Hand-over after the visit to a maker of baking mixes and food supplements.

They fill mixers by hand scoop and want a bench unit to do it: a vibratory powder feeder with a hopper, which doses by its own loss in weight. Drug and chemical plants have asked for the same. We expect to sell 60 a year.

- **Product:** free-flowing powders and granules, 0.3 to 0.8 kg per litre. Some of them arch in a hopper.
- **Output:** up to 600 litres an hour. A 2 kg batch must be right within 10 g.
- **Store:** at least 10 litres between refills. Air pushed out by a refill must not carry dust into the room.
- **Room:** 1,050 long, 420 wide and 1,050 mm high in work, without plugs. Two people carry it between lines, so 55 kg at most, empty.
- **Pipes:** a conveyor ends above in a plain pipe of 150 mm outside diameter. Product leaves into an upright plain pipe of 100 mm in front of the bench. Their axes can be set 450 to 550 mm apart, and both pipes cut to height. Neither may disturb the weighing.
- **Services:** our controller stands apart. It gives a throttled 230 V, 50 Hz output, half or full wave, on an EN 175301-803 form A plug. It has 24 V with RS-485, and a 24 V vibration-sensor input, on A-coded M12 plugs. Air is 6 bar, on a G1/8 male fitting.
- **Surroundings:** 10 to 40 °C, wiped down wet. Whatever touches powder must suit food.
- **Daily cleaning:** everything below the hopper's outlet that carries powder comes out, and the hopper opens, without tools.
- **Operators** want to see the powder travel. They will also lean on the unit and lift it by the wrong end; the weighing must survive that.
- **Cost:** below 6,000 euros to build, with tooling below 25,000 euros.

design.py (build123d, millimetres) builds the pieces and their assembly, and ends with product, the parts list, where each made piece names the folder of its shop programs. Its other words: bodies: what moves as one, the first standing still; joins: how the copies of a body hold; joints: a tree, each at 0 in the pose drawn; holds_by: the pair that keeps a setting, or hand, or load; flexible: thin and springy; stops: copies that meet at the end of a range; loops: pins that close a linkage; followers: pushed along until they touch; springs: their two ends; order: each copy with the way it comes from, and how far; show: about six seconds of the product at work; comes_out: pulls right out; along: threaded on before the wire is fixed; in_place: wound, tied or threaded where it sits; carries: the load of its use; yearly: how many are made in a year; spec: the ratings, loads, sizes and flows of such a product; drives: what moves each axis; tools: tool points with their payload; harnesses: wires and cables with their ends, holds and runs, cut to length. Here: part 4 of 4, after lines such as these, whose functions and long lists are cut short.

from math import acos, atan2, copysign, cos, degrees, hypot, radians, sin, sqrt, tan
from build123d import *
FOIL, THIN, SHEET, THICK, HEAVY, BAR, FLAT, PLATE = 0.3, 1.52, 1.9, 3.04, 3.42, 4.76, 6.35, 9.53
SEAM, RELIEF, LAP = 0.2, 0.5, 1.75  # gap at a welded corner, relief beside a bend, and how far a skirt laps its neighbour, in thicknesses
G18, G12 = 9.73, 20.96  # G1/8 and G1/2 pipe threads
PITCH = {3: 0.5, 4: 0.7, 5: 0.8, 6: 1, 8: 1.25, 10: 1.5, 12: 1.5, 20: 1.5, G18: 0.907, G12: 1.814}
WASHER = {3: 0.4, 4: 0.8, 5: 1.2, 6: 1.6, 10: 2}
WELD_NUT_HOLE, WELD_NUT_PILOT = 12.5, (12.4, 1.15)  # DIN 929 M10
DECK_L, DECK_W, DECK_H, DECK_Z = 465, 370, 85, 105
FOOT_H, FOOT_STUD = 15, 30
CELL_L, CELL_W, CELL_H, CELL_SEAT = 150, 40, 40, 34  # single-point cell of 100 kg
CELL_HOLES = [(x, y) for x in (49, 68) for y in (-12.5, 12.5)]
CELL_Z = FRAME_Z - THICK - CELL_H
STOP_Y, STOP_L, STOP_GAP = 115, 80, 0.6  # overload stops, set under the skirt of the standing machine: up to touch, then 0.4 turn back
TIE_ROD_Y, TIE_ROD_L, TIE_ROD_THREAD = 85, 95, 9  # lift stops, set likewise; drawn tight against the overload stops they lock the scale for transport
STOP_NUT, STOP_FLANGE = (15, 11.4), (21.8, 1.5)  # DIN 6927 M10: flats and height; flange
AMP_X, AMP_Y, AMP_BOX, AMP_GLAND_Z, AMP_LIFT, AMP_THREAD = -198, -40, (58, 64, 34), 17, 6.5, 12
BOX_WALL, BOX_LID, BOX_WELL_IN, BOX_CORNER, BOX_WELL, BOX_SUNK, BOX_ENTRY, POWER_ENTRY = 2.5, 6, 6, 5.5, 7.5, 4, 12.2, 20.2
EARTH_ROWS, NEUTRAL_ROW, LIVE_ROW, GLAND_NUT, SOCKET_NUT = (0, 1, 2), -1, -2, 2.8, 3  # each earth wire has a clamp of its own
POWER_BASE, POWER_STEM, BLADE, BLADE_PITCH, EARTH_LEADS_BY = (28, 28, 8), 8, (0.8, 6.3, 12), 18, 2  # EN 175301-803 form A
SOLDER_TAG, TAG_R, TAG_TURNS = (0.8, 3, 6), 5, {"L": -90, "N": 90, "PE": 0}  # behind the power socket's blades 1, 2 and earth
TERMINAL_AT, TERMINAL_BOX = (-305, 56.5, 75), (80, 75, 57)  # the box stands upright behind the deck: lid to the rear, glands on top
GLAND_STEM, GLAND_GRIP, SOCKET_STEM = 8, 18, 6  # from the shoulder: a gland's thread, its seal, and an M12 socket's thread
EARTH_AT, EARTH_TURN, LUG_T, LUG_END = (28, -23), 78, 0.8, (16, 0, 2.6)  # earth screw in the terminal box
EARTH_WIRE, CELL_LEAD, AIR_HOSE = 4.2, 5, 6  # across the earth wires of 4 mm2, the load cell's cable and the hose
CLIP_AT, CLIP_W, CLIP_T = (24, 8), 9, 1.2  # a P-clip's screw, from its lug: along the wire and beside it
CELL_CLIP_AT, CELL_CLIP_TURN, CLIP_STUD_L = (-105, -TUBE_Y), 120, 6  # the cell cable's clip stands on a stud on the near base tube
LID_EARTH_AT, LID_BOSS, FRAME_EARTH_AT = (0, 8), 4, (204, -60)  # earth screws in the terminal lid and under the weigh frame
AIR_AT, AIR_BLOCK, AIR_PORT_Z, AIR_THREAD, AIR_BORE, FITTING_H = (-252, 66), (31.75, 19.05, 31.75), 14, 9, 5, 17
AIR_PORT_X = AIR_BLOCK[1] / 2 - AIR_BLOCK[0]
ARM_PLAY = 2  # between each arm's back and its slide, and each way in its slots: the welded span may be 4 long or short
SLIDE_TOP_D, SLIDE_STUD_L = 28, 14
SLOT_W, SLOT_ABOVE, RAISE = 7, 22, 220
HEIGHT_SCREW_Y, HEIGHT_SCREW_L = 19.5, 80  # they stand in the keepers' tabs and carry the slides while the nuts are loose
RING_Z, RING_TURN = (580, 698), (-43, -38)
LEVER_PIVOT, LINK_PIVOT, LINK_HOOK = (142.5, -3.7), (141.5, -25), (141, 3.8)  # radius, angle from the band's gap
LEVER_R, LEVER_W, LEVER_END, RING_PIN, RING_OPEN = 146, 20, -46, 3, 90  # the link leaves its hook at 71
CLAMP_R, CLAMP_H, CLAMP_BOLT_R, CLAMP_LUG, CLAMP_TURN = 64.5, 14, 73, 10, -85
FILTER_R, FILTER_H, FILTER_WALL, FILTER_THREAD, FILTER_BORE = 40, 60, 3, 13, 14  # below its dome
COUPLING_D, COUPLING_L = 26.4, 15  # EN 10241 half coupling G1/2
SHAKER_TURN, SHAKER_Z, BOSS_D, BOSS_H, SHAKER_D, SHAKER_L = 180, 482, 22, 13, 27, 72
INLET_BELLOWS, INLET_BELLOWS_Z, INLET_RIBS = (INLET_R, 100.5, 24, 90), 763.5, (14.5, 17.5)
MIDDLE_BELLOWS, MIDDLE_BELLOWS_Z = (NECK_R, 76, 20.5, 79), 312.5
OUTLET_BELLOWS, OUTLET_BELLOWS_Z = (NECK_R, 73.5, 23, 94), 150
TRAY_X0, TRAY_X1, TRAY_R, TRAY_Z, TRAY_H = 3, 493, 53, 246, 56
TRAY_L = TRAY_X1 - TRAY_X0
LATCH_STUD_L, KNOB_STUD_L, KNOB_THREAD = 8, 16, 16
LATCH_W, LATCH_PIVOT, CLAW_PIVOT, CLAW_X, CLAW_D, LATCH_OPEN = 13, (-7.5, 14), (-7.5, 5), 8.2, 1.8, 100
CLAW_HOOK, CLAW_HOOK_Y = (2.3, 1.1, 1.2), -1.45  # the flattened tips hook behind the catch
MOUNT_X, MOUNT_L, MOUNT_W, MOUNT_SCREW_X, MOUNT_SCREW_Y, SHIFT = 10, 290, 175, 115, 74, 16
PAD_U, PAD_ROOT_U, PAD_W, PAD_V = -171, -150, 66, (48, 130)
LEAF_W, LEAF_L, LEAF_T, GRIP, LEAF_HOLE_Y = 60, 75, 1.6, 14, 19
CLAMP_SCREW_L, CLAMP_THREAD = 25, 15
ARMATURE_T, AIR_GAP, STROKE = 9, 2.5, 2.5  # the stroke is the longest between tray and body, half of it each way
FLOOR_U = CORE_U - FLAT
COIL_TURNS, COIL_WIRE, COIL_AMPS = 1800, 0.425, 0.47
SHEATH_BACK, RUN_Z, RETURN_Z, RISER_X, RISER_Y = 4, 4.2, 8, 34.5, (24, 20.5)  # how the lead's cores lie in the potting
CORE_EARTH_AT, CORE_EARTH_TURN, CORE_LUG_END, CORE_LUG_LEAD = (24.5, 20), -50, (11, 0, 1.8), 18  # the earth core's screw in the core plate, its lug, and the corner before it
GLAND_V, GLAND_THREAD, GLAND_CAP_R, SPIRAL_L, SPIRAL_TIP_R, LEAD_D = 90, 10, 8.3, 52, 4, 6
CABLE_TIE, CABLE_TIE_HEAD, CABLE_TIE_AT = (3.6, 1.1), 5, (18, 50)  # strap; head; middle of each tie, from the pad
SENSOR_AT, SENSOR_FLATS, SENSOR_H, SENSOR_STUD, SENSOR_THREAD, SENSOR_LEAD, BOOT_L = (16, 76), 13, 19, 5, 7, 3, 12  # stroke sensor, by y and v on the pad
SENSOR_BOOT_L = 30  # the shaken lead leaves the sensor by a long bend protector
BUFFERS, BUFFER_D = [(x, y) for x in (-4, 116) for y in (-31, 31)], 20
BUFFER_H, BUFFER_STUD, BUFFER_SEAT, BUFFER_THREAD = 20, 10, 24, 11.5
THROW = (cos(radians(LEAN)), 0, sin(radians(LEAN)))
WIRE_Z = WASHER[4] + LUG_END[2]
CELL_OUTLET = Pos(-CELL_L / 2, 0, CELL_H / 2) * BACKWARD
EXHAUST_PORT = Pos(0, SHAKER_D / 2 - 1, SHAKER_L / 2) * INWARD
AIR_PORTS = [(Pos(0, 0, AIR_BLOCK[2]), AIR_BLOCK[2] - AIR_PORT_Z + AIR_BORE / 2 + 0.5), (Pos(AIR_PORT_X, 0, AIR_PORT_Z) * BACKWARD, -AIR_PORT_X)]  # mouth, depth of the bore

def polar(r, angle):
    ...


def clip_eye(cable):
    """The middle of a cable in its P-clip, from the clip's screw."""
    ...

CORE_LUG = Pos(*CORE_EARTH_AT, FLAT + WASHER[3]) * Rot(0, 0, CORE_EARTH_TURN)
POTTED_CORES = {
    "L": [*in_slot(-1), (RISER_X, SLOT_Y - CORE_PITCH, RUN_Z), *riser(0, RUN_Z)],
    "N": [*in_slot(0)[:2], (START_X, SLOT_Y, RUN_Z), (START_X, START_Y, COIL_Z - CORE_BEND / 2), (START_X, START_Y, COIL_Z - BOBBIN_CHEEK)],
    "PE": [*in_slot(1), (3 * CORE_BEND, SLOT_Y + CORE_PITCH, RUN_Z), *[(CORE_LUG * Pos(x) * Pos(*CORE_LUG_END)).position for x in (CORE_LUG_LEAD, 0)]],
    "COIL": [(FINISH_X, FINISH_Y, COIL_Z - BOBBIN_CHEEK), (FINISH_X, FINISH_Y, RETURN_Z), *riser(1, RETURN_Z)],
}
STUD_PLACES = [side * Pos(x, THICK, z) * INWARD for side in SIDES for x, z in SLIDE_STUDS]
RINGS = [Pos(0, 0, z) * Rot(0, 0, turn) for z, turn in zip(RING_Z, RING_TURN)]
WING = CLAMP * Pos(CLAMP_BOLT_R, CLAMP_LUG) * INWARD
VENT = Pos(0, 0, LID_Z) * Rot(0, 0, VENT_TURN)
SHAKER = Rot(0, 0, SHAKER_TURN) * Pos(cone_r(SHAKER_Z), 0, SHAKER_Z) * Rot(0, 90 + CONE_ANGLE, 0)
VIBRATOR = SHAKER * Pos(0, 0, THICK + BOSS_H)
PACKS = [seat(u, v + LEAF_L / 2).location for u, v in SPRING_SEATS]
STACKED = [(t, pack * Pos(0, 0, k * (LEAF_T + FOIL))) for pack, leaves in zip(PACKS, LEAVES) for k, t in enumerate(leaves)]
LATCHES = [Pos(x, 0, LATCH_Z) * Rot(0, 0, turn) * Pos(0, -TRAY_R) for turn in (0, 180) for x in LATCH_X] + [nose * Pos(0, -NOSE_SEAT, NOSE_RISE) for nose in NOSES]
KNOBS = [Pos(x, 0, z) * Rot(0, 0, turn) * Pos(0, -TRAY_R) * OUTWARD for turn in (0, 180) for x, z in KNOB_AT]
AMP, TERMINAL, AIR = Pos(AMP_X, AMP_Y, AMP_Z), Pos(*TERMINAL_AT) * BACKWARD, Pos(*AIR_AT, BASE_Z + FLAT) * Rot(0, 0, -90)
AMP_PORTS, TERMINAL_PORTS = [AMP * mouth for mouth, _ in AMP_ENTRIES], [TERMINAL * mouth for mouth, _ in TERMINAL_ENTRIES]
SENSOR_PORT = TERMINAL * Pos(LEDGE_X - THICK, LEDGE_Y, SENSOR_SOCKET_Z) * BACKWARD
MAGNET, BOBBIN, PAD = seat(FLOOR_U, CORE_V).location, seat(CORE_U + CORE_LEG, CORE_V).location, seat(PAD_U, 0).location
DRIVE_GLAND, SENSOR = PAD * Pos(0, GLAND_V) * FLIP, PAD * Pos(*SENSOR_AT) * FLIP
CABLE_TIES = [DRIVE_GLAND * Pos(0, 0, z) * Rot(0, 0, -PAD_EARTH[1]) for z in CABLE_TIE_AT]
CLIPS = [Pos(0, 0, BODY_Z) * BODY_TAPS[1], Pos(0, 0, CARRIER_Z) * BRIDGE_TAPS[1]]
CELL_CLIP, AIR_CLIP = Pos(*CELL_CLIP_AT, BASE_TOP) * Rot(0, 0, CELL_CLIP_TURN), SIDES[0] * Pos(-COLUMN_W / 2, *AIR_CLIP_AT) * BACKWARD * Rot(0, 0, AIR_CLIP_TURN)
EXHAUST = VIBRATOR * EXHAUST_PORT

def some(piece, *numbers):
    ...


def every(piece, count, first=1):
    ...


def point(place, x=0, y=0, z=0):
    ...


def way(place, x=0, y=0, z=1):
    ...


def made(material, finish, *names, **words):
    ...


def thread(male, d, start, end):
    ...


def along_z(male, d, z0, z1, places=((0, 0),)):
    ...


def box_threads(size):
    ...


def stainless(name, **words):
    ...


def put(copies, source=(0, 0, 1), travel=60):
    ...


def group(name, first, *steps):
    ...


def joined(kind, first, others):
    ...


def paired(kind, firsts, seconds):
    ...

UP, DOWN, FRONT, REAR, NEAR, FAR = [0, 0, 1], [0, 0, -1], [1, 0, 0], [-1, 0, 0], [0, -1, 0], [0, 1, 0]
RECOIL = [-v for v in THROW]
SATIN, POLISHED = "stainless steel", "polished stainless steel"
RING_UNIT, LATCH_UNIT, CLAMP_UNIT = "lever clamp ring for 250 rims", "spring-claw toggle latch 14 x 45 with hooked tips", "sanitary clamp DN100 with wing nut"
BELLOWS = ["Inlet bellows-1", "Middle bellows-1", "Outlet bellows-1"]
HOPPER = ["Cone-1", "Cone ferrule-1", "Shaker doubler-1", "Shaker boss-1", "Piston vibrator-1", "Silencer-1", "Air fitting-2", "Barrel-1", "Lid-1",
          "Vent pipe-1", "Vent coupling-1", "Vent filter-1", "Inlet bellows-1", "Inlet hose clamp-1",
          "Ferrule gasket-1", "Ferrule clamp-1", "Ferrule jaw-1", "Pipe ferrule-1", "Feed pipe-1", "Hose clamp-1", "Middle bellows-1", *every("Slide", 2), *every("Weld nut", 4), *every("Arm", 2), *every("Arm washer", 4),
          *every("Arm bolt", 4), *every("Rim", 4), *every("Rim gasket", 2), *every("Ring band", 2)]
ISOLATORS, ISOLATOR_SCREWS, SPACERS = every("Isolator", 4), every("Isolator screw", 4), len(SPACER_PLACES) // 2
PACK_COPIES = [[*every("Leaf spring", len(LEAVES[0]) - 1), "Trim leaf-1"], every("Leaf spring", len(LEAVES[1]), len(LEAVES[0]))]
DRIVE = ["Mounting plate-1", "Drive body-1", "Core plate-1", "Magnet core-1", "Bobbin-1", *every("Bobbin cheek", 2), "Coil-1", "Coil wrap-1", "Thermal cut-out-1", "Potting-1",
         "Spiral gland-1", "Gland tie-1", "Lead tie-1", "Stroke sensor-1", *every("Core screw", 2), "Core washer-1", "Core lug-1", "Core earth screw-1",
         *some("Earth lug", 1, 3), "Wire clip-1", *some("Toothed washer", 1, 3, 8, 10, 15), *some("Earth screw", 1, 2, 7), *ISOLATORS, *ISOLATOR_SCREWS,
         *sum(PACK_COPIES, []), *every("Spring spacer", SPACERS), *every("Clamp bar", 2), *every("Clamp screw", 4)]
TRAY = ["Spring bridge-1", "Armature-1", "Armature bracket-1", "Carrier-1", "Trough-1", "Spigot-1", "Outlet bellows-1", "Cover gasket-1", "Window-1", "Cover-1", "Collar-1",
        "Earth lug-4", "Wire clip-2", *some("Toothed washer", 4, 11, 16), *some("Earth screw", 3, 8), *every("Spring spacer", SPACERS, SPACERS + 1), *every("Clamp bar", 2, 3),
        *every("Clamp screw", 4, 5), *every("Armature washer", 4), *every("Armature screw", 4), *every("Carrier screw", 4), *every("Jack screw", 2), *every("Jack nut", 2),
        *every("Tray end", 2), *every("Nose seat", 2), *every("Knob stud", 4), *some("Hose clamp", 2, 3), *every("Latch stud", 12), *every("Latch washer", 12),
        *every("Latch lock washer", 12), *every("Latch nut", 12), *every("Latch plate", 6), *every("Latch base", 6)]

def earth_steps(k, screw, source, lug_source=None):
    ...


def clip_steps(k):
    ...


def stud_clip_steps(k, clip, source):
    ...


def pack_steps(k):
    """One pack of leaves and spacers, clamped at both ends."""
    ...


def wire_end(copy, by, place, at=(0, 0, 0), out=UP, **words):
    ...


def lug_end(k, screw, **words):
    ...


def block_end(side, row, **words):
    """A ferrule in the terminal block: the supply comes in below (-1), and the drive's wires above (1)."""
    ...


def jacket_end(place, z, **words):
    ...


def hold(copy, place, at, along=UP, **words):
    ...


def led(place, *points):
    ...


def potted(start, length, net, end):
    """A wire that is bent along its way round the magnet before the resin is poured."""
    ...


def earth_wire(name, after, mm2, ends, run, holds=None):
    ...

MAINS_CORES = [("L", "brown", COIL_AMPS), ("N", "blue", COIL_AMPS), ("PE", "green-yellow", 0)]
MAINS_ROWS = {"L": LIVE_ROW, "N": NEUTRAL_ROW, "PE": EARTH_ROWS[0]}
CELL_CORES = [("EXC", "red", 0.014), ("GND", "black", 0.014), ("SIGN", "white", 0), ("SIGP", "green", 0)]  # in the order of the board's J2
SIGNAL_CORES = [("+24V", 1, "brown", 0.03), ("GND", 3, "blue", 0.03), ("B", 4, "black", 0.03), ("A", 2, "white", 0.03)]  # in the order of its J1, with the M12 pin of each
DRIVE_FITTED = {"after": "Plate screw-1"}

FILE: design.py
HARNESSES = [
    # The screen ends in the box's gland, and is cut back at the drive. The earth core has the most slack
    {"name": "Magnet lead", "after": "Core earth screw-1",
     "ends": {"box": jacket_end(TERMINAL_PORTS[1], -GLAND_STEM, **DRIVE_FITTED), **{f"block {net}": block_end(1, row, fitted_in_place=True, **DRIVE_FITTED) for net, row in MAINS_ROWS.items()},
              "drive": jacket_end(DRIVE_GLAND, PAD_U - FLOOR_U + SHEATH_BACK, body="drive"),
              "magnet L": wire_end("Thermal cut-out-1", "solder", MAGNET, POTTED_CORES["L"][-1], NEAR, after="Thermal cut-out-1"),
              "magnet N": wire_end("Coil-1", "solder", MAGNET, POTTED_CORES["N"][-1], DOWN, after="Thermal cut-out-1"),
              "magnet PE": wire_end("Core earth screw-1", "ring M3", MAGNET * CORE_LUG, CORE_LUG_END, FRONT, drawn="Core lug-1")},
     "holds": {"box gland": hold("Lead gland-1", TERMINAL_PORTS[1], (0, 0, GLAND_GRIP), **DRIVE_FITTED),
               **{name: hold("Spiral gland-1", DRIVE_GLAND, (0, 0, z), after="Spiral gland-1") for name, z in zip(("drive gland", "protector"), CABLE_TIE_AT)}},
     "runs": [["drive", round(FLOOR_U - PAD_U - SHEATH_BACK + CABLE_TIE_AT[0], 1), "drive gland", CABLE_TIE_AT[1] - CABLE_TIE_AT[0], "protector",
               310, [-155, -3, 138], [-215, 3, 160], [-295, 28, 205], "box gland", GLAND_GRIP + GLAND_STEM, "box"],
              ["box", 30, *led(TERMINAL, (20, -17, 40)), "block L"], ["box", 30, *led(TERMINAL, (20, -10, 41)), "block N"], ["box", 50, *led(TERMINAL, (22, -9, 44), (11, -4, 46), (6, 2, 40)), "block PE"],
              *[potted("drive", length, net, f"magnet {net}") for net, length in (("L", 109), ("N", 38), ("PE", 50))]],
     "cables": [{"kind": "3x0.75 screened chain cable, grey", "d": LEAD_D, "from": "box", "to": "drive",
                 "cores": [[net, str(k), str(k), colour, amps] for k, (net, colour, amps) in enumerate(MAINS_CORES, 1)]}],
     "wires": [[net, f"{jacket}.{k}", f"{far} {net}.1", f"0.75 mm2 {colour}", amps]
               for jacket, far in (("box", "block"), ("drive", "magnet")) for k, (net, colour, amps) in enumerate(MAINS_CORES, 1)]},
    {"name": "Cut-out link", "after": "Thermal cut-out-1",
     "ends": {"coil": wire_end("Coil-1", "solder", MAGNET, POTTED_CORES["COIL"][0], DOWN), "cut-out": wire_end("Thermal cut-out-1", "solder", MAGNET, POTTED_CORES["COIL"][-1], NEAR)},
     "runs": [potted("coil", 64, "COIL", "cut-out")],
     "wires": [["COIL", "cut-out.1", "coil.1", "0.75 mm2 silicone brown", COIL_AMPS]]},
    {"name": "Mains inlet", "after": "Power socket-1",
     "ends": {**{f"socket {net}": wire_end("Power socket-1", "solder", TERMINAL_PORTS[2], (*polar(TAG_R, turn), -POWER_STEM - SOLDER_TAG[2]), DOWN) for net, turn in TAG_TURNS.items()},
              **{f"block {net}": block_end(-1, row) for net, row in MAINS_ROWS.items()}},
     "runs": [["socket L", 65, *led(TERMINAL, (-20, 10, 28), (-28, -6, 27), (-27, -16, 33), (-19, -17, 37)), "block L"],
              ["socket N", 45, *led(TERMINAL, (-20, 10, 38), (-21, -2, 42), (-15, -8, 39)), "block N"],
              ["socket PE", 44, *led(TERMINAL, (-26, 12, 32), (-27, 3, 33), (-19, 0, 36)), "block PE"]],
     "wires": [[net, f"socket {net}.1", f"block {net}.1", f"0.75 mm2 {colour}", amps] for net, colour, amps in MAINS_CORES]},
    # Two ties keep all flexing from the crimp
    earth_wire("Drive earth", "Earth screw-1", 4, {"lug": lug_end(1, "Earth screw-1"), "block": block_end(1, EARTH_ROWS[2], fitted_in_place=True, **DRIVE_FITTED)},
               ["lug", 23, "Gland tie", 33, "Lead tie", 300, [-155, 12, 156], [-215, 34, 182], [-295, 60, 198], "gland", 56, "block"],
               {**{tie: hold(f"{tie}-1", place, (r + EARTH_WIRE / 2, 0, 0), after=f"{tie}-1") for tie, place, r in zip(("Gland tie", "Lead tie"), CABLE_TIES, (GLAND_CAP_R, SPIRAL_TIP_R))},
                "gland": hold("Gland-1", TERMINAL_PORTS[0], (0, 0, GLAND_GRIP), **DRIVE_FITTED)}),
    # The tray's bond takes the stroke in a half loop between two clips
    earth_wire("Tray bond", "Earth screw-8", 4, {"body": lug_end(3, "Earth screw-2"), "bridge": lug_end(4, "Earth screw-3")},
               ["body", CLIP_AT[0] - LUG_END[0], "clip 1", 165, [43, 57, 147], [25, 55, 183], [37, 43, 211], "clip 2", CLIP_AT[0] - LUG_END[0], "bridge"],
               {f"clip {k}": hold(f"Wire clip-{k}", place, (0, CLIP_AT[1], WIRE_Z), FRONT) for k, place in enumerate(CLIPS, 1)}),
    earth_wire("Box earth", "Box screw-5", 2.5, {"lug": lug_end(2, "Box screw-5"), "block": block_end(1, EARTH_ROWS[1])},
               ["lug", 70, *led(TERMINAL, (33, 2, 9), (34, 6, 20), (31, 7, 33), (22, 8, 38)), "block"]),
    # Its loop lets the lid be laid aside
    earth_wire("Lid earth", "Gland nut-5", 2.5, {"block": block_end(-1, EARTH_ROWS[1]), "lug": lug_end(5, "Earth screw-4")},
               ["block", 105, *led(TERMINAL, (-21, 11, 46), (-33, 0, 47), (-28, -17, 46), (-11, -23, 45)), "lug"]),
    # A slack loop bonds the weigh frame across the load cell
    earth_wire("Frame bond", "Earth screw-6", 2.5, {"frame": lug_end(7, "Earth screw-6"), "base": lug_end(6, "Earth screw-5", after="Earth screw-5")},
               ["frame", 150, [155, -60, 80], [135, -40, 70], [155, -20, 72], [178, -20, 69], "base"]),
    # The sensor uses pins 2 and 4, so that the signal plug's 24 V, on 1 and 3, can't reach it
    {"name": "Sensor lead", "after": "Gland nut-5",
     "ends": {"sensor": wire_end("Stroke sensor-1", "lead", SENSOR, (0, 0, SENSOR_H + SENSOR_BOOT_L)), "socket": wire_end("Sensor socket-1", "mould", SENSOR_PORT, (0, 0, -SOCKET_STEM - BOOT_L), DOWN)},
     "runs": [["sensor", 300, [-145, 17, 122], [-200, 18, 132], [-250, 14, 178], [-290, 10, 210], "socket"]],
     "cables": [{"kind": "2x0.14 screened cable, black", "d": SENSOR_LEAD, "from": "sensor", "to": "socket", "cores": [["IEPE+", "1", "2", "white", 0.004], ["IEPE-", "2", "4", "black", 0.004]]}]},
    # It stays on the fixed base, and its loop lets the amplifier come out through the hatch. The screen ends in the gland
    {"name": "Cell cable", "after": "Box screw-1",
     "ends": {"cell": wire_end("Load cell-1", "lead", Pos(0, 0, CELL_Z) * CELL_OUTLET, (0, 0, BOOT_L)), "box": jacket_end(AMP_PORTS[0], -GLAND_STEM), "board": {"board": "Amplifier board-1", "ref": "J2", "fitted_in_place": True}},
     "holds": {"clip": hold("Cell clip-1", CELL_CLIP, clip_eye(CELL_LEAD), FRONT, after="Cell clip-1"), "gland": hold("Cell gland-1", AMP_PORTS[0], (0, 0, GLAND_GRIP))},
     "runs": [["cell", 75, [-117, -21, 61], "clip", 250, [-88, -82, 52], [-52, -85, 57], [-42, -55, 63], [-70, -36, 68], "gland", GLAND_GRIP + GLAND_STEM, "box"],
              ["box", 45, *led(AMP, (9, -2, 18), (6, -9, 23), (13, -12, 27)), "board"]],
     "cables": [{"kind": "4x0.25 screened cable, black", "d": CELL_LEAD, "from": "cell", "to": "box",
                 "cores": [[net, str(k), str(k), colour, amps] for k, (net, colour, amps) in enumerate(CELL_CORES, 1)]}],
     "wires": [[net, f"box.{k}", f"board.{k}", f"0.25 mm2 {colour}", amps] for k, (net, colour, amps) in enumerate(CELL_CORES, 1)]},
    {"name": "Signal leads", "after": "Signal socket-1",
     "ends": {"socket": wire_end("Signal socket-1", "lead", AMP_PORTS[1], (0, 0, -SOCKET_STEM), DOWN), "board": {"board": "Amplifier board-1", "ref": "J1"}},
     "runs": [{"via": ["socket", 48, *led(AMP, (-9, 2, 18), (-6, 9, 23), (-13, 12, 27)), "board"], "cover": "twisted"}],
     "wires": [[net, f"socket.{pin}", f"board.{k}", f"0.25 mm2 {colour}", amps] for k, (net, pin, colour, amps) in enumerate(SIGNAL_CORES, 1)]},
    # Clipped to the near column: the loop above takes the hopper's travel, and the one below pulls on the scale alike at every height
    {"name": "Air hose", "after": "Arm bolt-1",
     "ends": {"vibrator": wire_end("Air fitting-2", "fitting", VIBRATOR, (0, 0, SHAKER_L + FITTING_H)), "block": wire_end("Air fitting-1", "fitting", AIR, (0, 0, AIR_BLOCK[2] + FITTING_H))},
     "holds": {"clip": hold("Air clip-1", AIR_CLIP, clip_eye(AIR_HOSE), FRONT, after="Air clip-1")},
     "runs": [["vibrator", 570, [-235, 20, 375], [-225, 65, 285], [-155, 60, 235], [-100, -15, 235], [-70, -120, 230], "clip",
               365, [-75, -150, 150], [-100, -115, 130], [-160, -45, 135], [-215, 20, 140], [-245, 55, 120], "block"]],
     "cables": [{"kind": "PU hose 6x4, black", "d": AIR_HOSE, "from": "block", "to": "vibrator"}]},
]

product = {
    "name": "Loss-in-weight vibratory powder feeder",
    "yearly": 60,
    "pieces": {
        **made("stainless steel 304", SATIN, "Cross bar", "Base tube", "Cell bed", "Cell shim", "Weigh frame", "Deck", "Air block", "Column", "Column foot", "Slide", "Keeper plate", "Arm",
               "Mounting plate", "Carrier", "Latch plate", "Nose seat", "Service shelf", "Spring spacer", "Shaker boss", "Shaker doubler", "Amplifier bracket", "Terminal bracket"),
        **made("stainless steel 316L", POLISHED, "Cone", "Barrel", "Lid", "Rim", "Vent pipe", "Cone ferrule", "Pipe ferrule", "Feed pipe"),
        **made("stainless steel 316L", SATIN, "Trough", "Tray end", "Spigot", "Cover", "Collar"),
        **made("rubber EPDM", "black rubber", "Inlet bellows", "Middle bellows", "Outlet bellows", "Cover gasket", "Rim gasket"),
        **made("PC", "clear", "Window"),
        **made("cast iron", "#9b9b9b paint", "Drive body"),
        **made("electrical steel M400-50A", "blackened steel", "Magnet core"),
        **made("G10 laminate", "#aeac66 plastic", "Bobbin cheek"),
        **made("copper winding", "copper", "Coil"),
        **made("insulation winding", "yellow plastic", "Bobbin", "Coil wrap"),
        **made("cast polyurethane", "#4a4a4a plastic", "Potting"),
        **made("G10 laminate", "#aeac66 plastic", "Leaf spring", "Trim leaf", flexible=True),
        **made("mild steel S235", "#c8cb9c zinc steel", "Clamp bar"),
        **made("electrical steel M400-50A", "blackened steel", "Armature"),
        **made("mild steel S235", "blackened steel", "Core plate", "Armature bracket"),
        **made("aluminium 6061-T6", "black paint", "Spring bridge"),
        **made("FR4", "green plastic", "Amplifier board"),
        "Foot": {"bought": "rubber levelling foot 30 x 15, stud M10 x 30", "finish": "black rubber", "grams": 40, "threads": along_z(True, 10, FOOT_H, FOOT_H + FOOT_STUD)},
        "Load cell": {"bought": "single-point load cell 100 kg, 2 mV/V, 350 ohm, calibrated with its screened four-core cable", "material": "aluminium 6061-T6", "finish": "aluminium", "grams": 480,
                      "threads": along_z(False, 6, 0, CELL_H, [(side * x, y) for side in (-1, 1) for x, y in CELL_HOLES])},
        "Spirit level": {"bought": "circular spirit level 20 with flange, 30 minutes of arc to 2 mm", "material": "aluminium 6061-T6", "finish": "aluminium", "grams": 12},
        "Amplifier box": {"bought": "unpainted die-cast enclosure 58 x 64 x 34 IP66", "material": "aluminium A380", "finish": "aluminium", "grams": 95, "threads": box_threads(AMP_BOX)},
        "Amplifier lid": {"bought": "unpainted lid with seal for enclosure 58 x 64", "material": "aluminium A380", "finish": "aluminium", "grams": 35},
        "Terminal box": {"bought": "unpainted die-cast enclosure 80 x 75 x 57 IP66", "material": "aluminium A380", "finish": "aluminium", "grams": 195, "threads": box_threads(TERMINAL_BOX)},
        "Terminal lid": {"bought": "unpainted lid with seal and earth boss for enclosure 80 x 75", "material": "aluminium A380", "finish": "aluminium", "grams": 65,
                         "threads": along_z(False, 4, -LID_BOSS, BOX_LID - BOX_WALL, [LID_EARTH_AT])},
        "Terminal block": {"bought": "fused push-in terminal block 5 poles 4 mm2 250 V 6 A, three bridged for earth, with a 5 x 20 fuse T630 mA in the live pole",
                           "material": "PA6", "finish": "white plastic", "grams": 22},
        "Power socket": {"bought": "panel connector EN 175301-803 form A 250 V 10 A, 2 poles and earth with solder tags, stem M20 x 1.5", "material": "PA6", "finish": "black plastic", "grams": 16,
                         "threads": along_z(True, 20, 0, -POWER_STEM) + along_z(False, 3, POWER_BASE[2], 0)},
        "Socket nut": {"bought": "gland lock nut M20 x 1.5, 24 across flats", "material": "brass C360", "finish": "nickel", "threads": along_z(False, 20, 0, SOCKET_NUT)},
        "Signal socket": {"bought": "panel connector M12 A-coded 24 V DC 4 A, 4 poles with leads of 0.25 mm2", "material": "brass C360", "finish": "nickel", "grams": 14,
                          "threads": along_z(True, 12, 0, -SOCKET_STEM)},
        "Sensor socket": {"bought": "panel connector M12 A-coded 24 V DC, moulded onto a screened lead", "material": "brass C360", "finish": "nickel", "grams": 15,
                          "threads": along_z(True, 12, 0, -SOCKET_STEM)},

        "Stroke sensor": stainless("IEPE accelerometer 100 mV/g, 24 V 4 mA, case isolated, M6 stud, with a screened two-core lead", grams=18, threads=along_z(True, 6, 0, -SENSOR_STUD)),
        "Thermal cut-out": {"bought": "bimetal thermal cut-out 250 V 2 A, opens at 120 C, insulated case", "material": "PBT-GF30 V0", "finish": "white plastic", "grams": 1},
        "Gland": {"bought": "GLAND M12", "finish": "black plastic"},
        **{name: {"bought": f"EMC cable gland M12 x 1.5 IP68, for {cables}", "material": "brass C360", "finish": "nickel", "grams": 15, "threads": along_z(True, 12, 0, -GLAND_STEM)}
           for name, cables in (("Lead gland", "4.5 to 7"), ("Cell gland", "3 to 6"))},
        "Spiral gland": {"bought": "cable gland M12 x 1.5 with spiral bend protector, for 3.5 to 7", "material": "PA6", "finish": "black plastic", "threads": along_z(True, 12, 0, -GLAND_STEM)},
        **{name: {"bought": "cable tie 3.6 x 140", "material": "PA6", "finish": "black plastic", "flexible": True} for name in ("Gland tie", "Lead tie")},
        **{name: stainless(f"cushioned P-clip DIN 3016, 9 wide, for a cable of {d:.0f}", grams=2) for name, d in (("Wire clip", EARTH_WIRE), ("Cell clip", CELL_LEAD), ("Air clip", AIR_HOSE))},
        "Gland nut": {"bought": "gland lock nut M12 x 1.5, 15 across flats", "material": "brass C360", "finish": "nickel", "threads": along_z(False, 12, 0, GLAND_NUT)},
        "Earth lug": {"bought": "ring terminal M4 for 2.5 to 6 mm2", "material": "copper", "finish": "tin", "grams": 1},
        "Core lug": {"bought": "ring terminal M3 for 0.5 to 1 mm2", "material": "copper", "finish": "tin", "grams": 0.5},
        "Air fitting": {"bought": "push-in fitting G1/8 for 6 tube", "material": "brass C360", "finish": "nickel", "grams": 11, "threads": along_z(True, G18, 0, -6)},
        "Piston vibrator": stainless("pneumatic piston vibrator 6 bar 60 N", grams=190,
                                     threads=[*along_z(True, 8, 0, -10), *along_z(False, G18, SHAKER_L, SHAKER_L - 8), thread(False, 5, point(EXHAUST_PORT), point(EXHAUST_PORT, z=-5))]),
        "Silencer": {"bought": "sintered exhaust silencer M5", "material": "sintered bronze", "finish": "brass", "grams": 3, "threads": along_z(True, 5, 0, -4)},
        "Vent filter": {"bought": "sintered vent filter 80 x 60, G1/2 male", "material": "HDPE", "finish": "white plastic", "grams": 45, "threads": along_z(True, G12, 0, -FILTER_THREAD)},
        "Vent coupling": {"bought": "weld-on half coupling EN 10241 G1/2", "material": "stainless steel 316L", "finish": POLISHED, "threads": along_z(False, G12, 0, COUPLING_L)},
        "Isolator": {"bought": f"rubber buffer {BUFFER_D} x {BUFFER_H}, 40 Shore A, M6 stud and M6 socket", "material": "rubber NR", "finish": "black rubber", "grams": 16,
                     "threads": along_z(True, 6, BUFFER_H, BUFFER_H + BUFFER_STUD) + along_z(False, 6, 0, 6)},
        "Ring band": stainless(RING_UNIT, flexible=True), "Ring lever": stainless(RING_UNIT), "Ring link": stainless(RING_UNIT),
        "Latch base": stainless(LATCH_UNIT), "Latch lever": stainless(LATCH_UNIT), "Latch claw": stainless(LATCH_UNIT, material="stainless spring steel 301"),
        "Ferrule clamp": stainless(CLAMP_UNIT, threads=[thread(True, 8, [CLAMP_BOLT_R, 0, 0], [CLAMP_BOLT_R, CLAMP_LUG + 24, 0])]),
        "Ferrule jaw": stainless(CLAMP_UNIT), "Wing nut": stainless(CLAMP_UNIT, threads=along_z(False, 8, 0, 27)),
        "Ferrule gasket": {"bought": "clamp gasket DIN 32676 for a flange of 119", "material": "rubber EPDM", "finish": "black rubber"},
        "Hose clamp": stainless("perforated-band hose clamp 10 wide for 105"),
        "Inlet hose clamp": stainless("perforated-band hose clamp 10 wide for 155"),
        "Star knob": {"bought": "star knob DIN 6336 size 50 with M8 bush", "material": "bakelite", "finish": "black plastic", "grams": 42, "threads": along_z(False, 8, 0, KNOB_THREAD)},
        **{name: stainless(f"flangeless weld stud M{d} x {length}", threads=along_z(True, d, 0, length))
           for name, d, length in (("Slide stud", 6, SLIDE_STUD_L), ("Knob stud", 8, KNOB_STUD_L), ("Latch stud", 4, LATCH_STUD_L), ("Clip stud", 4, CLIP_STUD_L))},
        **{name: stainless(f"split lock washer {size}")
           for name, size in {"Arm washer": "DIN 127 M10", "Slide lock washer": "DIN 127 M6", "Plate lock washer": "DIN 127 M5", "Latch lock washer": "DIN 7980 M4"}.items()},
        "Weld nut": stainless("weld nut DIN 929 M10", threads=along_z(False, 10, -WELD_NUT_PILOT[1], 8)),
        "Toothed washer": stainless("toothed lock washer DIN 6798 M4"), "Core washer": stainless("toothed lock washer DIN 6798 M3"),
        "Plate washer": stainless("large washer ISO 7093 M5"),
        "Armature washer": {"bought": "heavy washer DIN 7349 M5", "material": "steel C45", "finish": "blackened steel"},
        "Armature screw": {"bought": "ISO7380 M5x16", "finish": "blackened steel"},
        "Clamp screw": {"bought": f"hexagon screw with cross recess and captive conical lock washer M6 x {CLAMP_SCREW_L}, 8.8", "material": "bolt steel 23MnB4", "finish": "zinc steel",
                        "threads": along_z(True, 6, 0, WASHER[6] - CLAMP_SCREW_L)},
        "Stop nut": stainless("all-metal flange lock nut DIN 6927 M10", threads=along_z(False, 10, 0, STOP_NUT[1])),
        **{name: stainless(size) for name, size in {
            "Lock nut": "ISO4035 M10", "Overload stop": f"ISO4017 M10x{STOP_L}", "Stop washer": "ISO7089 M10", "Tie rod": f"ROD M10x{TIE_ROD_L}",
            "Bed screw": "ISO4762 M6x30", "Cell screw": "ISO10642 M6x30", "Board screw": "ISO4762 M3x6", "Box screw": "ISO4762 M4x12",
            "Level screw": "ISO7380 M4x12", "Column screw": "ISO4762 M8x20", "Slide washer": "ISO7089 M6", "Slide nut": "DIN1587 M6", "Arm bolt": "ISO4017 M10x20", "Height screw": f"ISO4017 M10x{HEIGHT_SCREW_L}", "Plate screw": "ISO4762 M5x16",
            "Isolator screw": "ISO10642 M6x10", "Earth screw": "ISO4762 M4x8", "Core screw": "ISO4762 M5x20", "Carrier screw": "ISO7380 M6x16",
            "Lid screw": "ISO4762 M4x8", "Amplifier screw": "ISO4762 M4x8", "Amplifier nut": "ISO4032 M4", "Core earth screw": "ISO4762 M3x6",
            "Jack screw": "ISO4017 M6x20", "Jack nut": "ISO4032 M6", "Latch washer": "ISO7089 M4", "Latch nut": "DIN1587 M4", "Clip nut": "DIN1587 M4"}.items()},
    },
    "bodies": {
        "frame": ["Deck-1"], "hopper": HOPPER, "drive": DRIVE, "tray": TRAY, "wing nut": ["Wing nut-1"],
        **{f"{piece.lower()} {k}": some(piece, k) for piece, count in (("Ring lever", 2), ("Ring link", 2), ("Latch lever", 6), ("Latch claw", 6), ("Star knob", 4)) for k in range(1, count + 1)},
    },
    "joins": [
        # TIG welds, ground flush where powder passes and carried round the tips of the arms' tabs; studs are welded by capacitor discharge, weld nuts and latch bases by resistance
        *[[bar, tube, "weld"] for bar in ["Cell bed-1", *every("Cross bar", 2)] for tube in every("Base tube", 2)],
        *joined("weld", "Service shelf-1", ["Cross bar-1", "Air block-1", "Terminal bracket-1"]), ["Magnet core-1", "Core plate-1", "weld"], ["Armature-1", "Armature bracket-1", "weld"],
        *joined("weld", "Column-1", ["Column foot-1", *every("Slide stud", 3)]), *joined("weld", "Column-2", ["Column foot-2", *every("Slide stud", 3, 4)]),
        *joined("weld", "Slide-1", some("Weld nut", 1, 2)), *joined("weld", "Slide-2", some("Weld nut", 3, 4)), *paired("weld", every("Keeper plate", 2), every("Weld nut", 2, 5)), *paired("weld", ["Base tube-1", "Column-1"], every("Clip stud", 2)),
        *joined("weld", "Cone-1", ["Cone ferrule-1", "Rim-1", "Shaker doubler-1", *every("Arm", 2)]), ["Shaker boss-1", "Shaker doubler-1", "weld"],
        *joined("weld", "Barrel-1", some("Rim", 2, 3)), *joined("weld", "Lid-1", ["Rim-4", "Vent pipe-1"]), ["Vent coupling-1", "Vent pipe-1", "weld"],
        ["Feed pipe-1", "Pipe ferrule-1", "weld"], ["Collar-1", "Cover-1", "weld"],
        *joined("weld", "Trough-1", ["Spigot-1", *every("Tray end", 2), *every("Knob stud", 4), *every("Latch stud", 8)]),
        *joined("weld", "Nose seat-1", ["Tray end-2", *some("Latch stud", 9, 10)]), *joined("weld", "Nose seat-2", ["Tray end-1", *some("Latch stud", 11, 12)]),
        *paired("weld", every("Latch base", 6), every("Latch plate", 6)),
        # The window is bedded in silicone, drawn without its thickness
        ["Window-1", "Cover-1", "glue"], *joined("glue", "Coil-1", ["Bobbin-1", "Coil wrap-1"]), ["Magnet core-1", "Bobbin-1", "glue"], ["Core plate-1", "Drive body-1", "glue"],
        *joined("glue", "Bobbin-1", every("Bobbin cheek", 2)), ["Thermal cut-out-1", "Coil wrap-1", "glue"], *joined("glue", "Potting-1", ["Drive body-1", "Magnet core-1", "Coil wrap-1"]),
        *joined("glue", "Spring bridge-1", every("Carrier screw", 4) + every("Armature screw", 4)), *joined("glue", "Drive body-1", ISOLATORS), *paired("glue", ISOLATORS, ISOLATOR_SCREWS),
        ["Piston vibrator-1", "Shaker boss-1", "glue"], ["Stroke sensor-1", "Drive body-1", "glue"],
        *[[tie, "Spiral gland-1", "tie"] for tie in ("Gland tie-1", "Lead tie-1")],
        *joined("clamp", "Ring band-1", some("Rim", 1, 2)), *joined("clamp", "Ring band-2", some("Rim", 3, 4)),
        *joined("clamp", "Ferrule clamp-1", ["Cone ferrule-1", "Pipe ferrule-1"]),
        *paired("press", BELLOWS, ["Lid-1", "Pipe ferrule-1", "Spigot-1"]),
        *paired("clamp", ["Inlet hose clamp-1", *some("Hose clamp", 1, 3, 2)], [*BELLOWS, "Collar-1"]),
    ],
    "joints": [
        # For cleaning the hopper stays clamped at its height: with the sanitary clamp off, the feed pipe sinks on its bellows and comes forward with the tray.
        # It is set empty. With the nuts eased it stands on the height screws, which are turned half a turn each, by turns.
        # They are its lower stop as drawn; turned down, they let it sink by 14 more, until the arms meet the columns.
        {"name": "hopper height", "type": "slide", "on": "frame", "moves": "hopper", "at": point(STUD_PLACES[2]), "axis": UP, "range": [0, RAISE], "holds_by": ["Keeper plate-1", "Slide-1"]},
        # The slots centre the collar under the pipe
        {"name": "drive position", "type": "slide", "on": "frame", "moves": "drive", "at": [0, 0, DECK_Z], "axis": FRONT, "range": [-SHIFT, SHIFT], "holds_by": ["Plate washer-1", "Mounting plate-1"]},
        {"name": "vibration", "type": "slide", "on": "drive", "moves": "tray", "at": point(PACKS[1], 0, 0, LEAF_T / 2), "axis": THROW, "range": [-STROKE / 2, STROKE / 2]},
        {"name": "wing nut", "type": "screw", "on": "hopper", "moves": "wing nut", "at": point(WING), "axis": way(WING), "pitch": PITCH[8], "range": [0, 20 * 360], "comes_out": True},
        *[{"name": f"star knob {k}", "type": "screw", "on": "tray", "moves": f"star knob {k}", "at": point(place), "axis": way(place), "pitch": PITCH[8], "range": [0, 11 * 360], "comes_out": True}
          for k, place in enumerate(KNOBS, 1)],
        # The pull of link or claw holds each lever past centre against its band or base; only that pair is listed
        *[joint for k, place in enumerate(RINGS, 1) for joint in (
            {"name": f"ring lever {k}", "type": "hinge", "on": "hopper", "moves": f"ring lever {k}", "at": point(place, *polar(*LEVER_PIVOT)), "axis": UP, "range": [0, RING_OPEN],
             "holds_by": [f"Ring band-{k}", f"Ring lever-{k}"]},
            {"name": f"ring link {k}", "type": "hinge", "on": f"ring lever {k}", "moves": f"ring link {k}", "at": point(place, *polar(*LINK_PIVOT)), "axis": UP})],
        *[joint for k, place in enumerate(LATCHES, 1) for joint in (
            {"name": f"latch {k}", "type": "hinge", "on": "tray", "moves": f"latch lever {k}", "at": point(place, 0, *LATCH_PIVOT), "axis": way(place, -1, 0, 0), "range": [0, LATCH_OPEN],
             "holds_by": [f"Latch base-{k}", f"Latch lever-{k}"]},
            {"name": f"claw {k}", "type": "hinge", "on": f"latch lever {k}", "moves": f"latch claw {k}", "at": point(place, 0, *CLAW_PIVOT), "axis": way(place, 1, 0, 0), "range": [0, 120]})],
    ],
    "stops": [
        {"joint": "hopper height", "at": 0, "between": ["Slide-1", "Height screw-1"]}, {"joint": "hopper height", "at": RAISE, "between": ["Slide-1", "Slide stud-3"]},
        *[{"joint": "drive position", "at": end * SHIFT, "between": ["Mounting plate-1", "Plate screw-1"]} for end in (-1, 1)],
    ],
    "loops": [{"type": "slot", "between": ["hopper", f"ring link {k}"], "at": point(place, *polar(*LINK_HOOK)), "axis": UP, "along": way(place, *polar(1, LINK_HOOK[1] + 90), 0)}
              for k, place in enumerate(RINGS, 1)],
    "followers": [{"joint": f"claw {k}", "between": [f"Latch claw-{k}", wall, "Cover gasket-1", "Cover-1"], "toward": -1} for k, wall in enumerate(4 * ["Trough-1"] + some("Tray end", 2, 1), 1)],
    "springs": [
        {"copy": "Middle bellows-1", "from": ["tray", [0, 0, MIDDLE_BELLOWS_Z]], "to": ["hopper", [0, 0, MIDDLE_BELLOWS_Z + MIDDLE_BELLOWS[3]]]},
        *[{"copy": copy, "from": ["drive", point(place, 0, -LEAF_L / 2, t / 2)], "to": ["tray", point(place, 0, LEAF_L / 2, t / 2)]} for copy, (t, place) in zip(sum(PACK_COPIES, []), STACKED)],
    ],
    # The controller stands apart; its four lines end at connectors on the fixed base, and only soft loops, held at both ends, cross to the weighed platform.
    # Power socket: 230 V 50 Hz, thyristor half-wave, 0.47 A, switched and fused at 6 A or less in the controller. It feeds the terminal block, whose live pole is fused at 0.63 A,
    #   and a screened three-core chain cable of 0.75 mm2 goes on through the thermal cut-out to the coil. Every soldered joint is sleeved.
    #   Earth runs from the block to the box and the base, by a screw set in sealant, to the box's lid, and twice to the drive:
    #   by that cable's third core to the core plate, and by the green-yellow wire of 4 mm2 to the body.
    #   Slack wires bond the tray across the insulating springs, and the weigh frame across the load cell.
    # Sensor socket: 24 V DC 4 mA (pins 2 and 4) from the controller's stroke input to the stroke sensor, whose signal returns on the same pair. The screen ends on the shell.
    # Signal socket: 24 V DC 30 mA (1 brown, 3 blue) and the RS-485 pair (2 white, 4 black) to the amplifier board, which is fused at 0.1 A.
    #   The board feeds the load cell's bridge with 5 V 14 mA (red, black) and reads 10 mV at full load (green, white).
    # Air block: 6 bar, 25 l/min from the controller's valve, by the 6 mm hose to the piston vibrator on the cone.
    "harnesses": HARNESSES,
    # Tray (4.4 kg) and body (6.1 kg) swing against each other on eight leaves and a trim leaf of 18.6 GPa, 335 N/mm. That tunes them to 58.4 Hz empty and 54.3 with the rated load.
    #   Each drive is rung on the bench and brought between 58 and 60 Hz with trim leaves, which add 0.4 or 1.4 Hz. The buffers must be soft: on them the drive bounces at 18 Hz.
    # The controller holds the stroke by the sensor, up to 5.5 g: 2.5 empty and 2.2 with the rated load, with the poles 0.9 apart or more. At 6 g, or without a signal, it stops the pulses.
    #   Full stroke takes 135 to 205 V, according to load and tuning; as drawn and empty that is 185 V, 1.1 T in the middle leg and 75 N on average.
    # The body recoils, so that the tray's own stroke is 1.4 empty and 1.1 loaded, with 2 and 1.5 g upward under the pipe.
    #   It draws powder off at about 70 mm/s: some 900 l/h at the widest pipe gap (700 of a powder so heavy that it gives the rated load), down to a trickle at a short stroke.
    "drives": [{"joint": "vibration", "by": ["Coil-1", "Armature-1"], "rated": 75, "peak": 195, "speed": 393, "brake": False}],
    "tools": [{"on": "Cone-1", "at": [0, 0, RING_Z[0]], "payload_kg": 10}, {"on": "Trough-1", "at": [TRAY_X0 + TRAY_L / 2, 0, TRAY_Z + THIN], "payload_kg": 1.4}],
    "carries": [{"on": ["Cone-1"], "newtons": 100}],
    "order": [
        # Scale base; once it is welded, the holes for the cell and the tie rods are drilled
        {"put": ["Cell bed-1"]}, put("Base tube-1", NEAR), put("Base tube-2", FAR), put("Cross bar-1", REAR), put("Cross bar-2", FRONT),
        put("Service shelf-1", REAR), put("Air block-1"), put("Terminal bracket-1"), put("Clip stud-1"),
        *[step for k in range(1, 5) for step in (
            group(f"foot {k}", f"Foot-{k}", put(f"Lock nut-{k}")), put(f"@foot {k}", DOWN),
            group(f"stop {k}", f"Overload stop-{k}", put(f"Lock nut-{k + 4}", UP, 90), put(f"Stop washer-{k}", UP, 90)), put(f"@stop {k}", DOWN, 90))],
        # Cell and amplifier are wired on the open base
        put("Cell shim-1"), put("Load cell-1"), put(every("Bed screw", 4), DOWN, 80),
        group("amplifier", "Amplifier bracket-1", put("Amplifier box-1"), put(every("Amplifier screw", 2)), put(every("Amplifier nut", 2), DOWN), put("Amplifier board-1"), put(some("Board screw", 1, 2)),
              put(every("Gland nut", 2)), put("Cell gland-1", FRONT), put("Signal socket-1", REAR)),
        put("@amplifier", REAR, 120), put(some("Box screw", 1, 2), REAR), *stud_clip_steps(1, "Cell clip-1", UP), put("Amplifier lid-1"), put(every("Lid screw", 4)),
        # Platform with the columns
        *[group(f"column {k}", f"Column-{k}", put(f"Column foot-{k}", inward, 80), put(every("Slide stud", 3, 3 * k - 2), inward, 80), *more)
          for k, inward, more in ((1, FAR, [put("Clip stud-2", REAR)]), (2, NEAR, []))],
        group("platform", "Weigh frame-1", *earth_steps(7, "Earth screw-6", DOWN),
              put(every("Tie rod", 4), DOWN), put(every("Lock nut", 4, 9), DOWN, 100), put("Deck-1", UP, 120), put("@column 1"), put("@column 2", FAR, 80), put(every("Column screw", 4), DOWN, 120)),
        # The cell screws go in through the deck. The bed screws get their last turn with the tie rods centred in their holes; all stops are set last, on the finished machine
        put("Cell shim-2"), put("@platform", UP, 120), put(every("Cell screw", 4)), put(every("Stop nut", 4), DOWN), *earth_steps(6, "Earth screw-5", REAR),
        group("terminals", "Terminal box-1", put("Terminal block-1", REAR, 80), put(some("Board screw", 3, 4), REAR, 80), put(some("Gland nut", 3, 4), REAR), put(["Gland-1", "Lead gland-1"]),
              put("Socket nut-1", REAR), put("Power socket-1", FAR)),
        put("@terminals", REAR), put(some("Box screw", 3, 4), REAR, 80), *earth_steps(2, "Box screw-5", REAR, (-1, 0, -0.15)),  # the lug slips in under the glands
        put("Air fitting-1"), put("Spirit level-1"), put(every("Level screw", 2)),
        # Drive
        group("core", "Magnet core-1", put("Core plate-1", RECOIL), *[put(f"Core {piece}-1", THROW) for piece in ("washer", "lug", "earth screw")]),
        group("armature", "Armature bracket-1", put("Armature-1", RECOIL)),
        group("magnet", "Bobbin-1", put("Bobbin cheek-1", RECOIL), put("Bobbin cheek-2", THROW), {"put": ["Coil-1"], "in_place": "wound"}, {"put": ["Coil wrap-1"], "in_place": "wound"},
              put("Thermal cut-out-1", FAR), put("@core", RECOIL)),
        group("bridge", "Spring bridge-1", put("@armature", RECOIL),
              *[put(every(f"Armature {piece}", 2, first), side) for first, side in ((1, NEAR), (3, FAR)) for piece in ("washer", "screw")]),
        group("drive", "Drive body-1", {"put": ["@magnet"], "path": [[60 * v for v in THROW], [0, 0, 120]]}, put("Spiral gland-1", RECOIL), put(every("Core screw", 2), RECOIL),
              {"put": ["Potting-1"], "in_place": "poured"}, put("Stroke sensor-1", RECOIL), *earth_steps(1, "Earth screw-1", RECOIL),
              *[{"put": [tie], "in_place": "tied"} for tie in ("Gland tie-1", "Lead tie-1")],
              put("@bridge", UP, 120), *pack_steps(0), *pack_steps(1), *earth_steps(3, "Earth screw-2", FAR), *clip_steps(1), *earth_steps(4, "Earth screw-3", FAR), *clip_steps(2),
              put("Carrier-1"), put(every("Carrier screw", 4), UP, 80), put(every("Jack screw", 2), DOWN, 30), put(every("Jack nut", 2)),
              put(ISOLATORS, DOWN), put("Mounting plate-1", DOWN), put(ISOLATOR_SCREWS, DOWN)),
        put("@drive", UP, 400), put(every("Plate washer", 4)), put(every("Plate lock washer", 4)), put(every("Plate screw", 4)),
        # The drive's leads go down through the box's glands, whose caps stand free on top, and are wired from the rear
        put("Sensor socket-1", REAR), put("Gland nut-5"),
        group("terminal lid", "Terminal lid-1", *earth_steps(5, "Earth screw-4", FRONT)), put("@terminal lid", REAR), put(every("Lid screw", 4, 5), REAR),
        # Tray
        *[group(f"latch {k}", f"Latch plate-{k}", put([f"Latch {piece}-{k}" for piece in ("base", "lever", "claw")], way(place, 0, -1, 0))) for k, place in enumerate(LATCHES, 1)],
        group("cover", "Cover-1", put("Collar-1"), put("Window-1", DOWN)), group("outlet", "Outlet bellows-1", put("Hose clamp-3")),
        group("tray", "Trough-1", put("Tray end-1", REAR), put("Tray end-2", FRONT), put("Spigot-1", DOWN), put("Nose seat-1", FRONT), put("Nose seat-2", REAR),
              put(every("Knob stud", 2) + every("Latch stud", 4), NEAR), put(every("Knob stud", 2, 3) + every("Latch stud", 4, 5), FAR), put(some("Latch stud", 9, 10), FRONT),
              put(some("Latch stud", 11, 12), REAR), put("Cover gasket-1"), put("@cover"),
              *[step for k, place in enumerate(LATCHES, 1) for step in (
                  {"put": [f"@latch {k}"], "path": [[0, 0, CLAW_HOOK[2] + SEAM], way(place, 0, -60, 0)]},
                  *[put(every(f"Latch {piece}", 2, 2 * k - 1), way(place, 0, -1, 0)) for piece in ("washer", "lock washer", "nut")])],
              put("@outlet", DOWN)),
        put("@tray", FRONT, 320), put(some("Star knob", 1, 2), NEAR, 30), put(some("Star knob", 3, 4), FAR, 30),
        group("middle", "Middle bellows-1", put("Hose clamp-1"), put("Hose clamp-2", DOWN)), put("@middle", UP, 200),
        # Slides and hopper
        *[step for k, inward in ((1, FAR), (2, NEAR)) for step in (
            group(f"slide {k}", f"Slide-{k}", {"put": every("Weld nut", 2, 2 * k - 1), "path": [[0, 0, -2], [60 * v for v in inward]]}),
            {"put": [f"@slide {k}"], "path": [[20 * v for v in inward], [0, 0, 400]]},
            group(f"keeper {k}", f"Keeper plate-{k}", put(f"Weld nut-{k + 4}", DOWN), put(f"Height screw-{k}", DOWN, 100), put(f"Lock nut-{k + 12}")),
            *[put(copies, inward, 40) for copies in (f"@keeper {k}", *[every(f"Slide {piece}", 3, 3 * k - 2) for piece in ("washer", "lock washer", "nut")])])],
        group("feed pipe", "Pipe ferrule-1", put("Feed pipe-1", DOWN)), put("@feed pipe", UP, 250), put("Ferrule gasket-1", UP, 120),
        group("cone", "Cone-1", put("Cone ferrule-1", DOWN), put("Rim-1"), put("Shaker doubler-1", way(SHAKER)), put("Shaker boss-1", way(SHAKER)), put("Arm-1", NEAR, 120), put("Arm-2", FAR, 120),
              put("Piston vibrator-1", way(SHAKER)), put("Air fitting-2", way(SHAKER)), put("Silencer-1", way(EXHAUST))),
        put("@cone", UP, 150), put(every("Arm washer", 4)), put(every("Arm bolt", 4)), *stud_clip_steps(2, "Air clip-1", REAR),
        put("Ferrule jaw-1", way(WING), 80), put("Ferrule clamp-1", way(WING, z=-1), 80), put("Wing nut-1", way(WING), 40),
        group("barrel", "Barrel-1", put("Rim-2", DOWN), put("Rim-3")),
        group("lid", "Lid-1", put("Rim-4", DOWN), put("Vent pipe-1", way(VENT * Rot(0, 45, 0))), put("Vent coupling-1")),
        *[step for k, module in ((1, "@barrel"), (2, "@lid")) for step in (
            put(f"Rim gasket-{k}"), put([f"Ring {piece}-{k}" for piece in ("band", "lever", "link")]), put(module))],
        group("inlet", "Inlet bellows-1", put("Inlet hose clamp-1", DOWN)), put("@inlet", UP, 120), put("Vent filter-1"),
    ],
    "show": [
        {"move": {"hopper height": 21, "drive position": 4}, "seconds": 0.7}, {"move": {"hopper height": 0, "drive position": 0}, "seconds": 0.7},
        *[{"move": {"vibration": end * STROKE / 2}, "seconds": 0.1} for _ in range(12) for end in (-1, 1)], {"move": {"vibration": 0}, "seconds": 0.1},
        {"move": {"ring lever 1": RING_OPEN, "ring lever 2": RING_OPEN, **{f"latch {k}": LATCH_OPEN for k in range(1, 7)}}, "seconds": 1},
        {"move": {"ring lever 1": 0, "ring lever 2": 0, **{f"latch {k}": 0 for k in range(1, 7)}}, "seconds": 0.8},
    ],
    "spec": {
        "grams": 45000, "size": [929, DECK_W + 2 * ARM_PLAY, 928], "volts": 230, "watts": 14,
        "work": [{"drive": "vibration", "by": "motor", "out": "vibration", "travel": STROKE, "newtons": 75, "rated": 195}],
        "loads": [{"on": "Cone-1", "newtons": 100, "way": DOWN}, {"on": "Trough-1", "newtons": 14, "way": DOWN}, {"in": "Air block-1", "bar": 6}],
        "flows": [{"of": "powder", "bar": 0, "in": [0, 0, INLET_BELLOWS_Z + INLET_BELLOWS[3] - 5], "out": [TRAY_X1, 0, OUTLET_BELLOWS_Z + 5], "bore": 15},
                  {"of": "air", "bar": 6, "in": point(AIR * AIR_PORTS[1][0], z=-2), "out": point(AIR * AIR_PORTS[0][0], z=15), "bore": 3.5}],
        "mates": [["Air block-1", "G1/8 port", point(AIR, AIR_PORT_X, 0, AIR_PORT_Z), FAR], ["Power socket-1", "coil A"], ["Signal socket-1", "M12 male"], ["Sensor socket-1", "M12 male"]],
    },
}
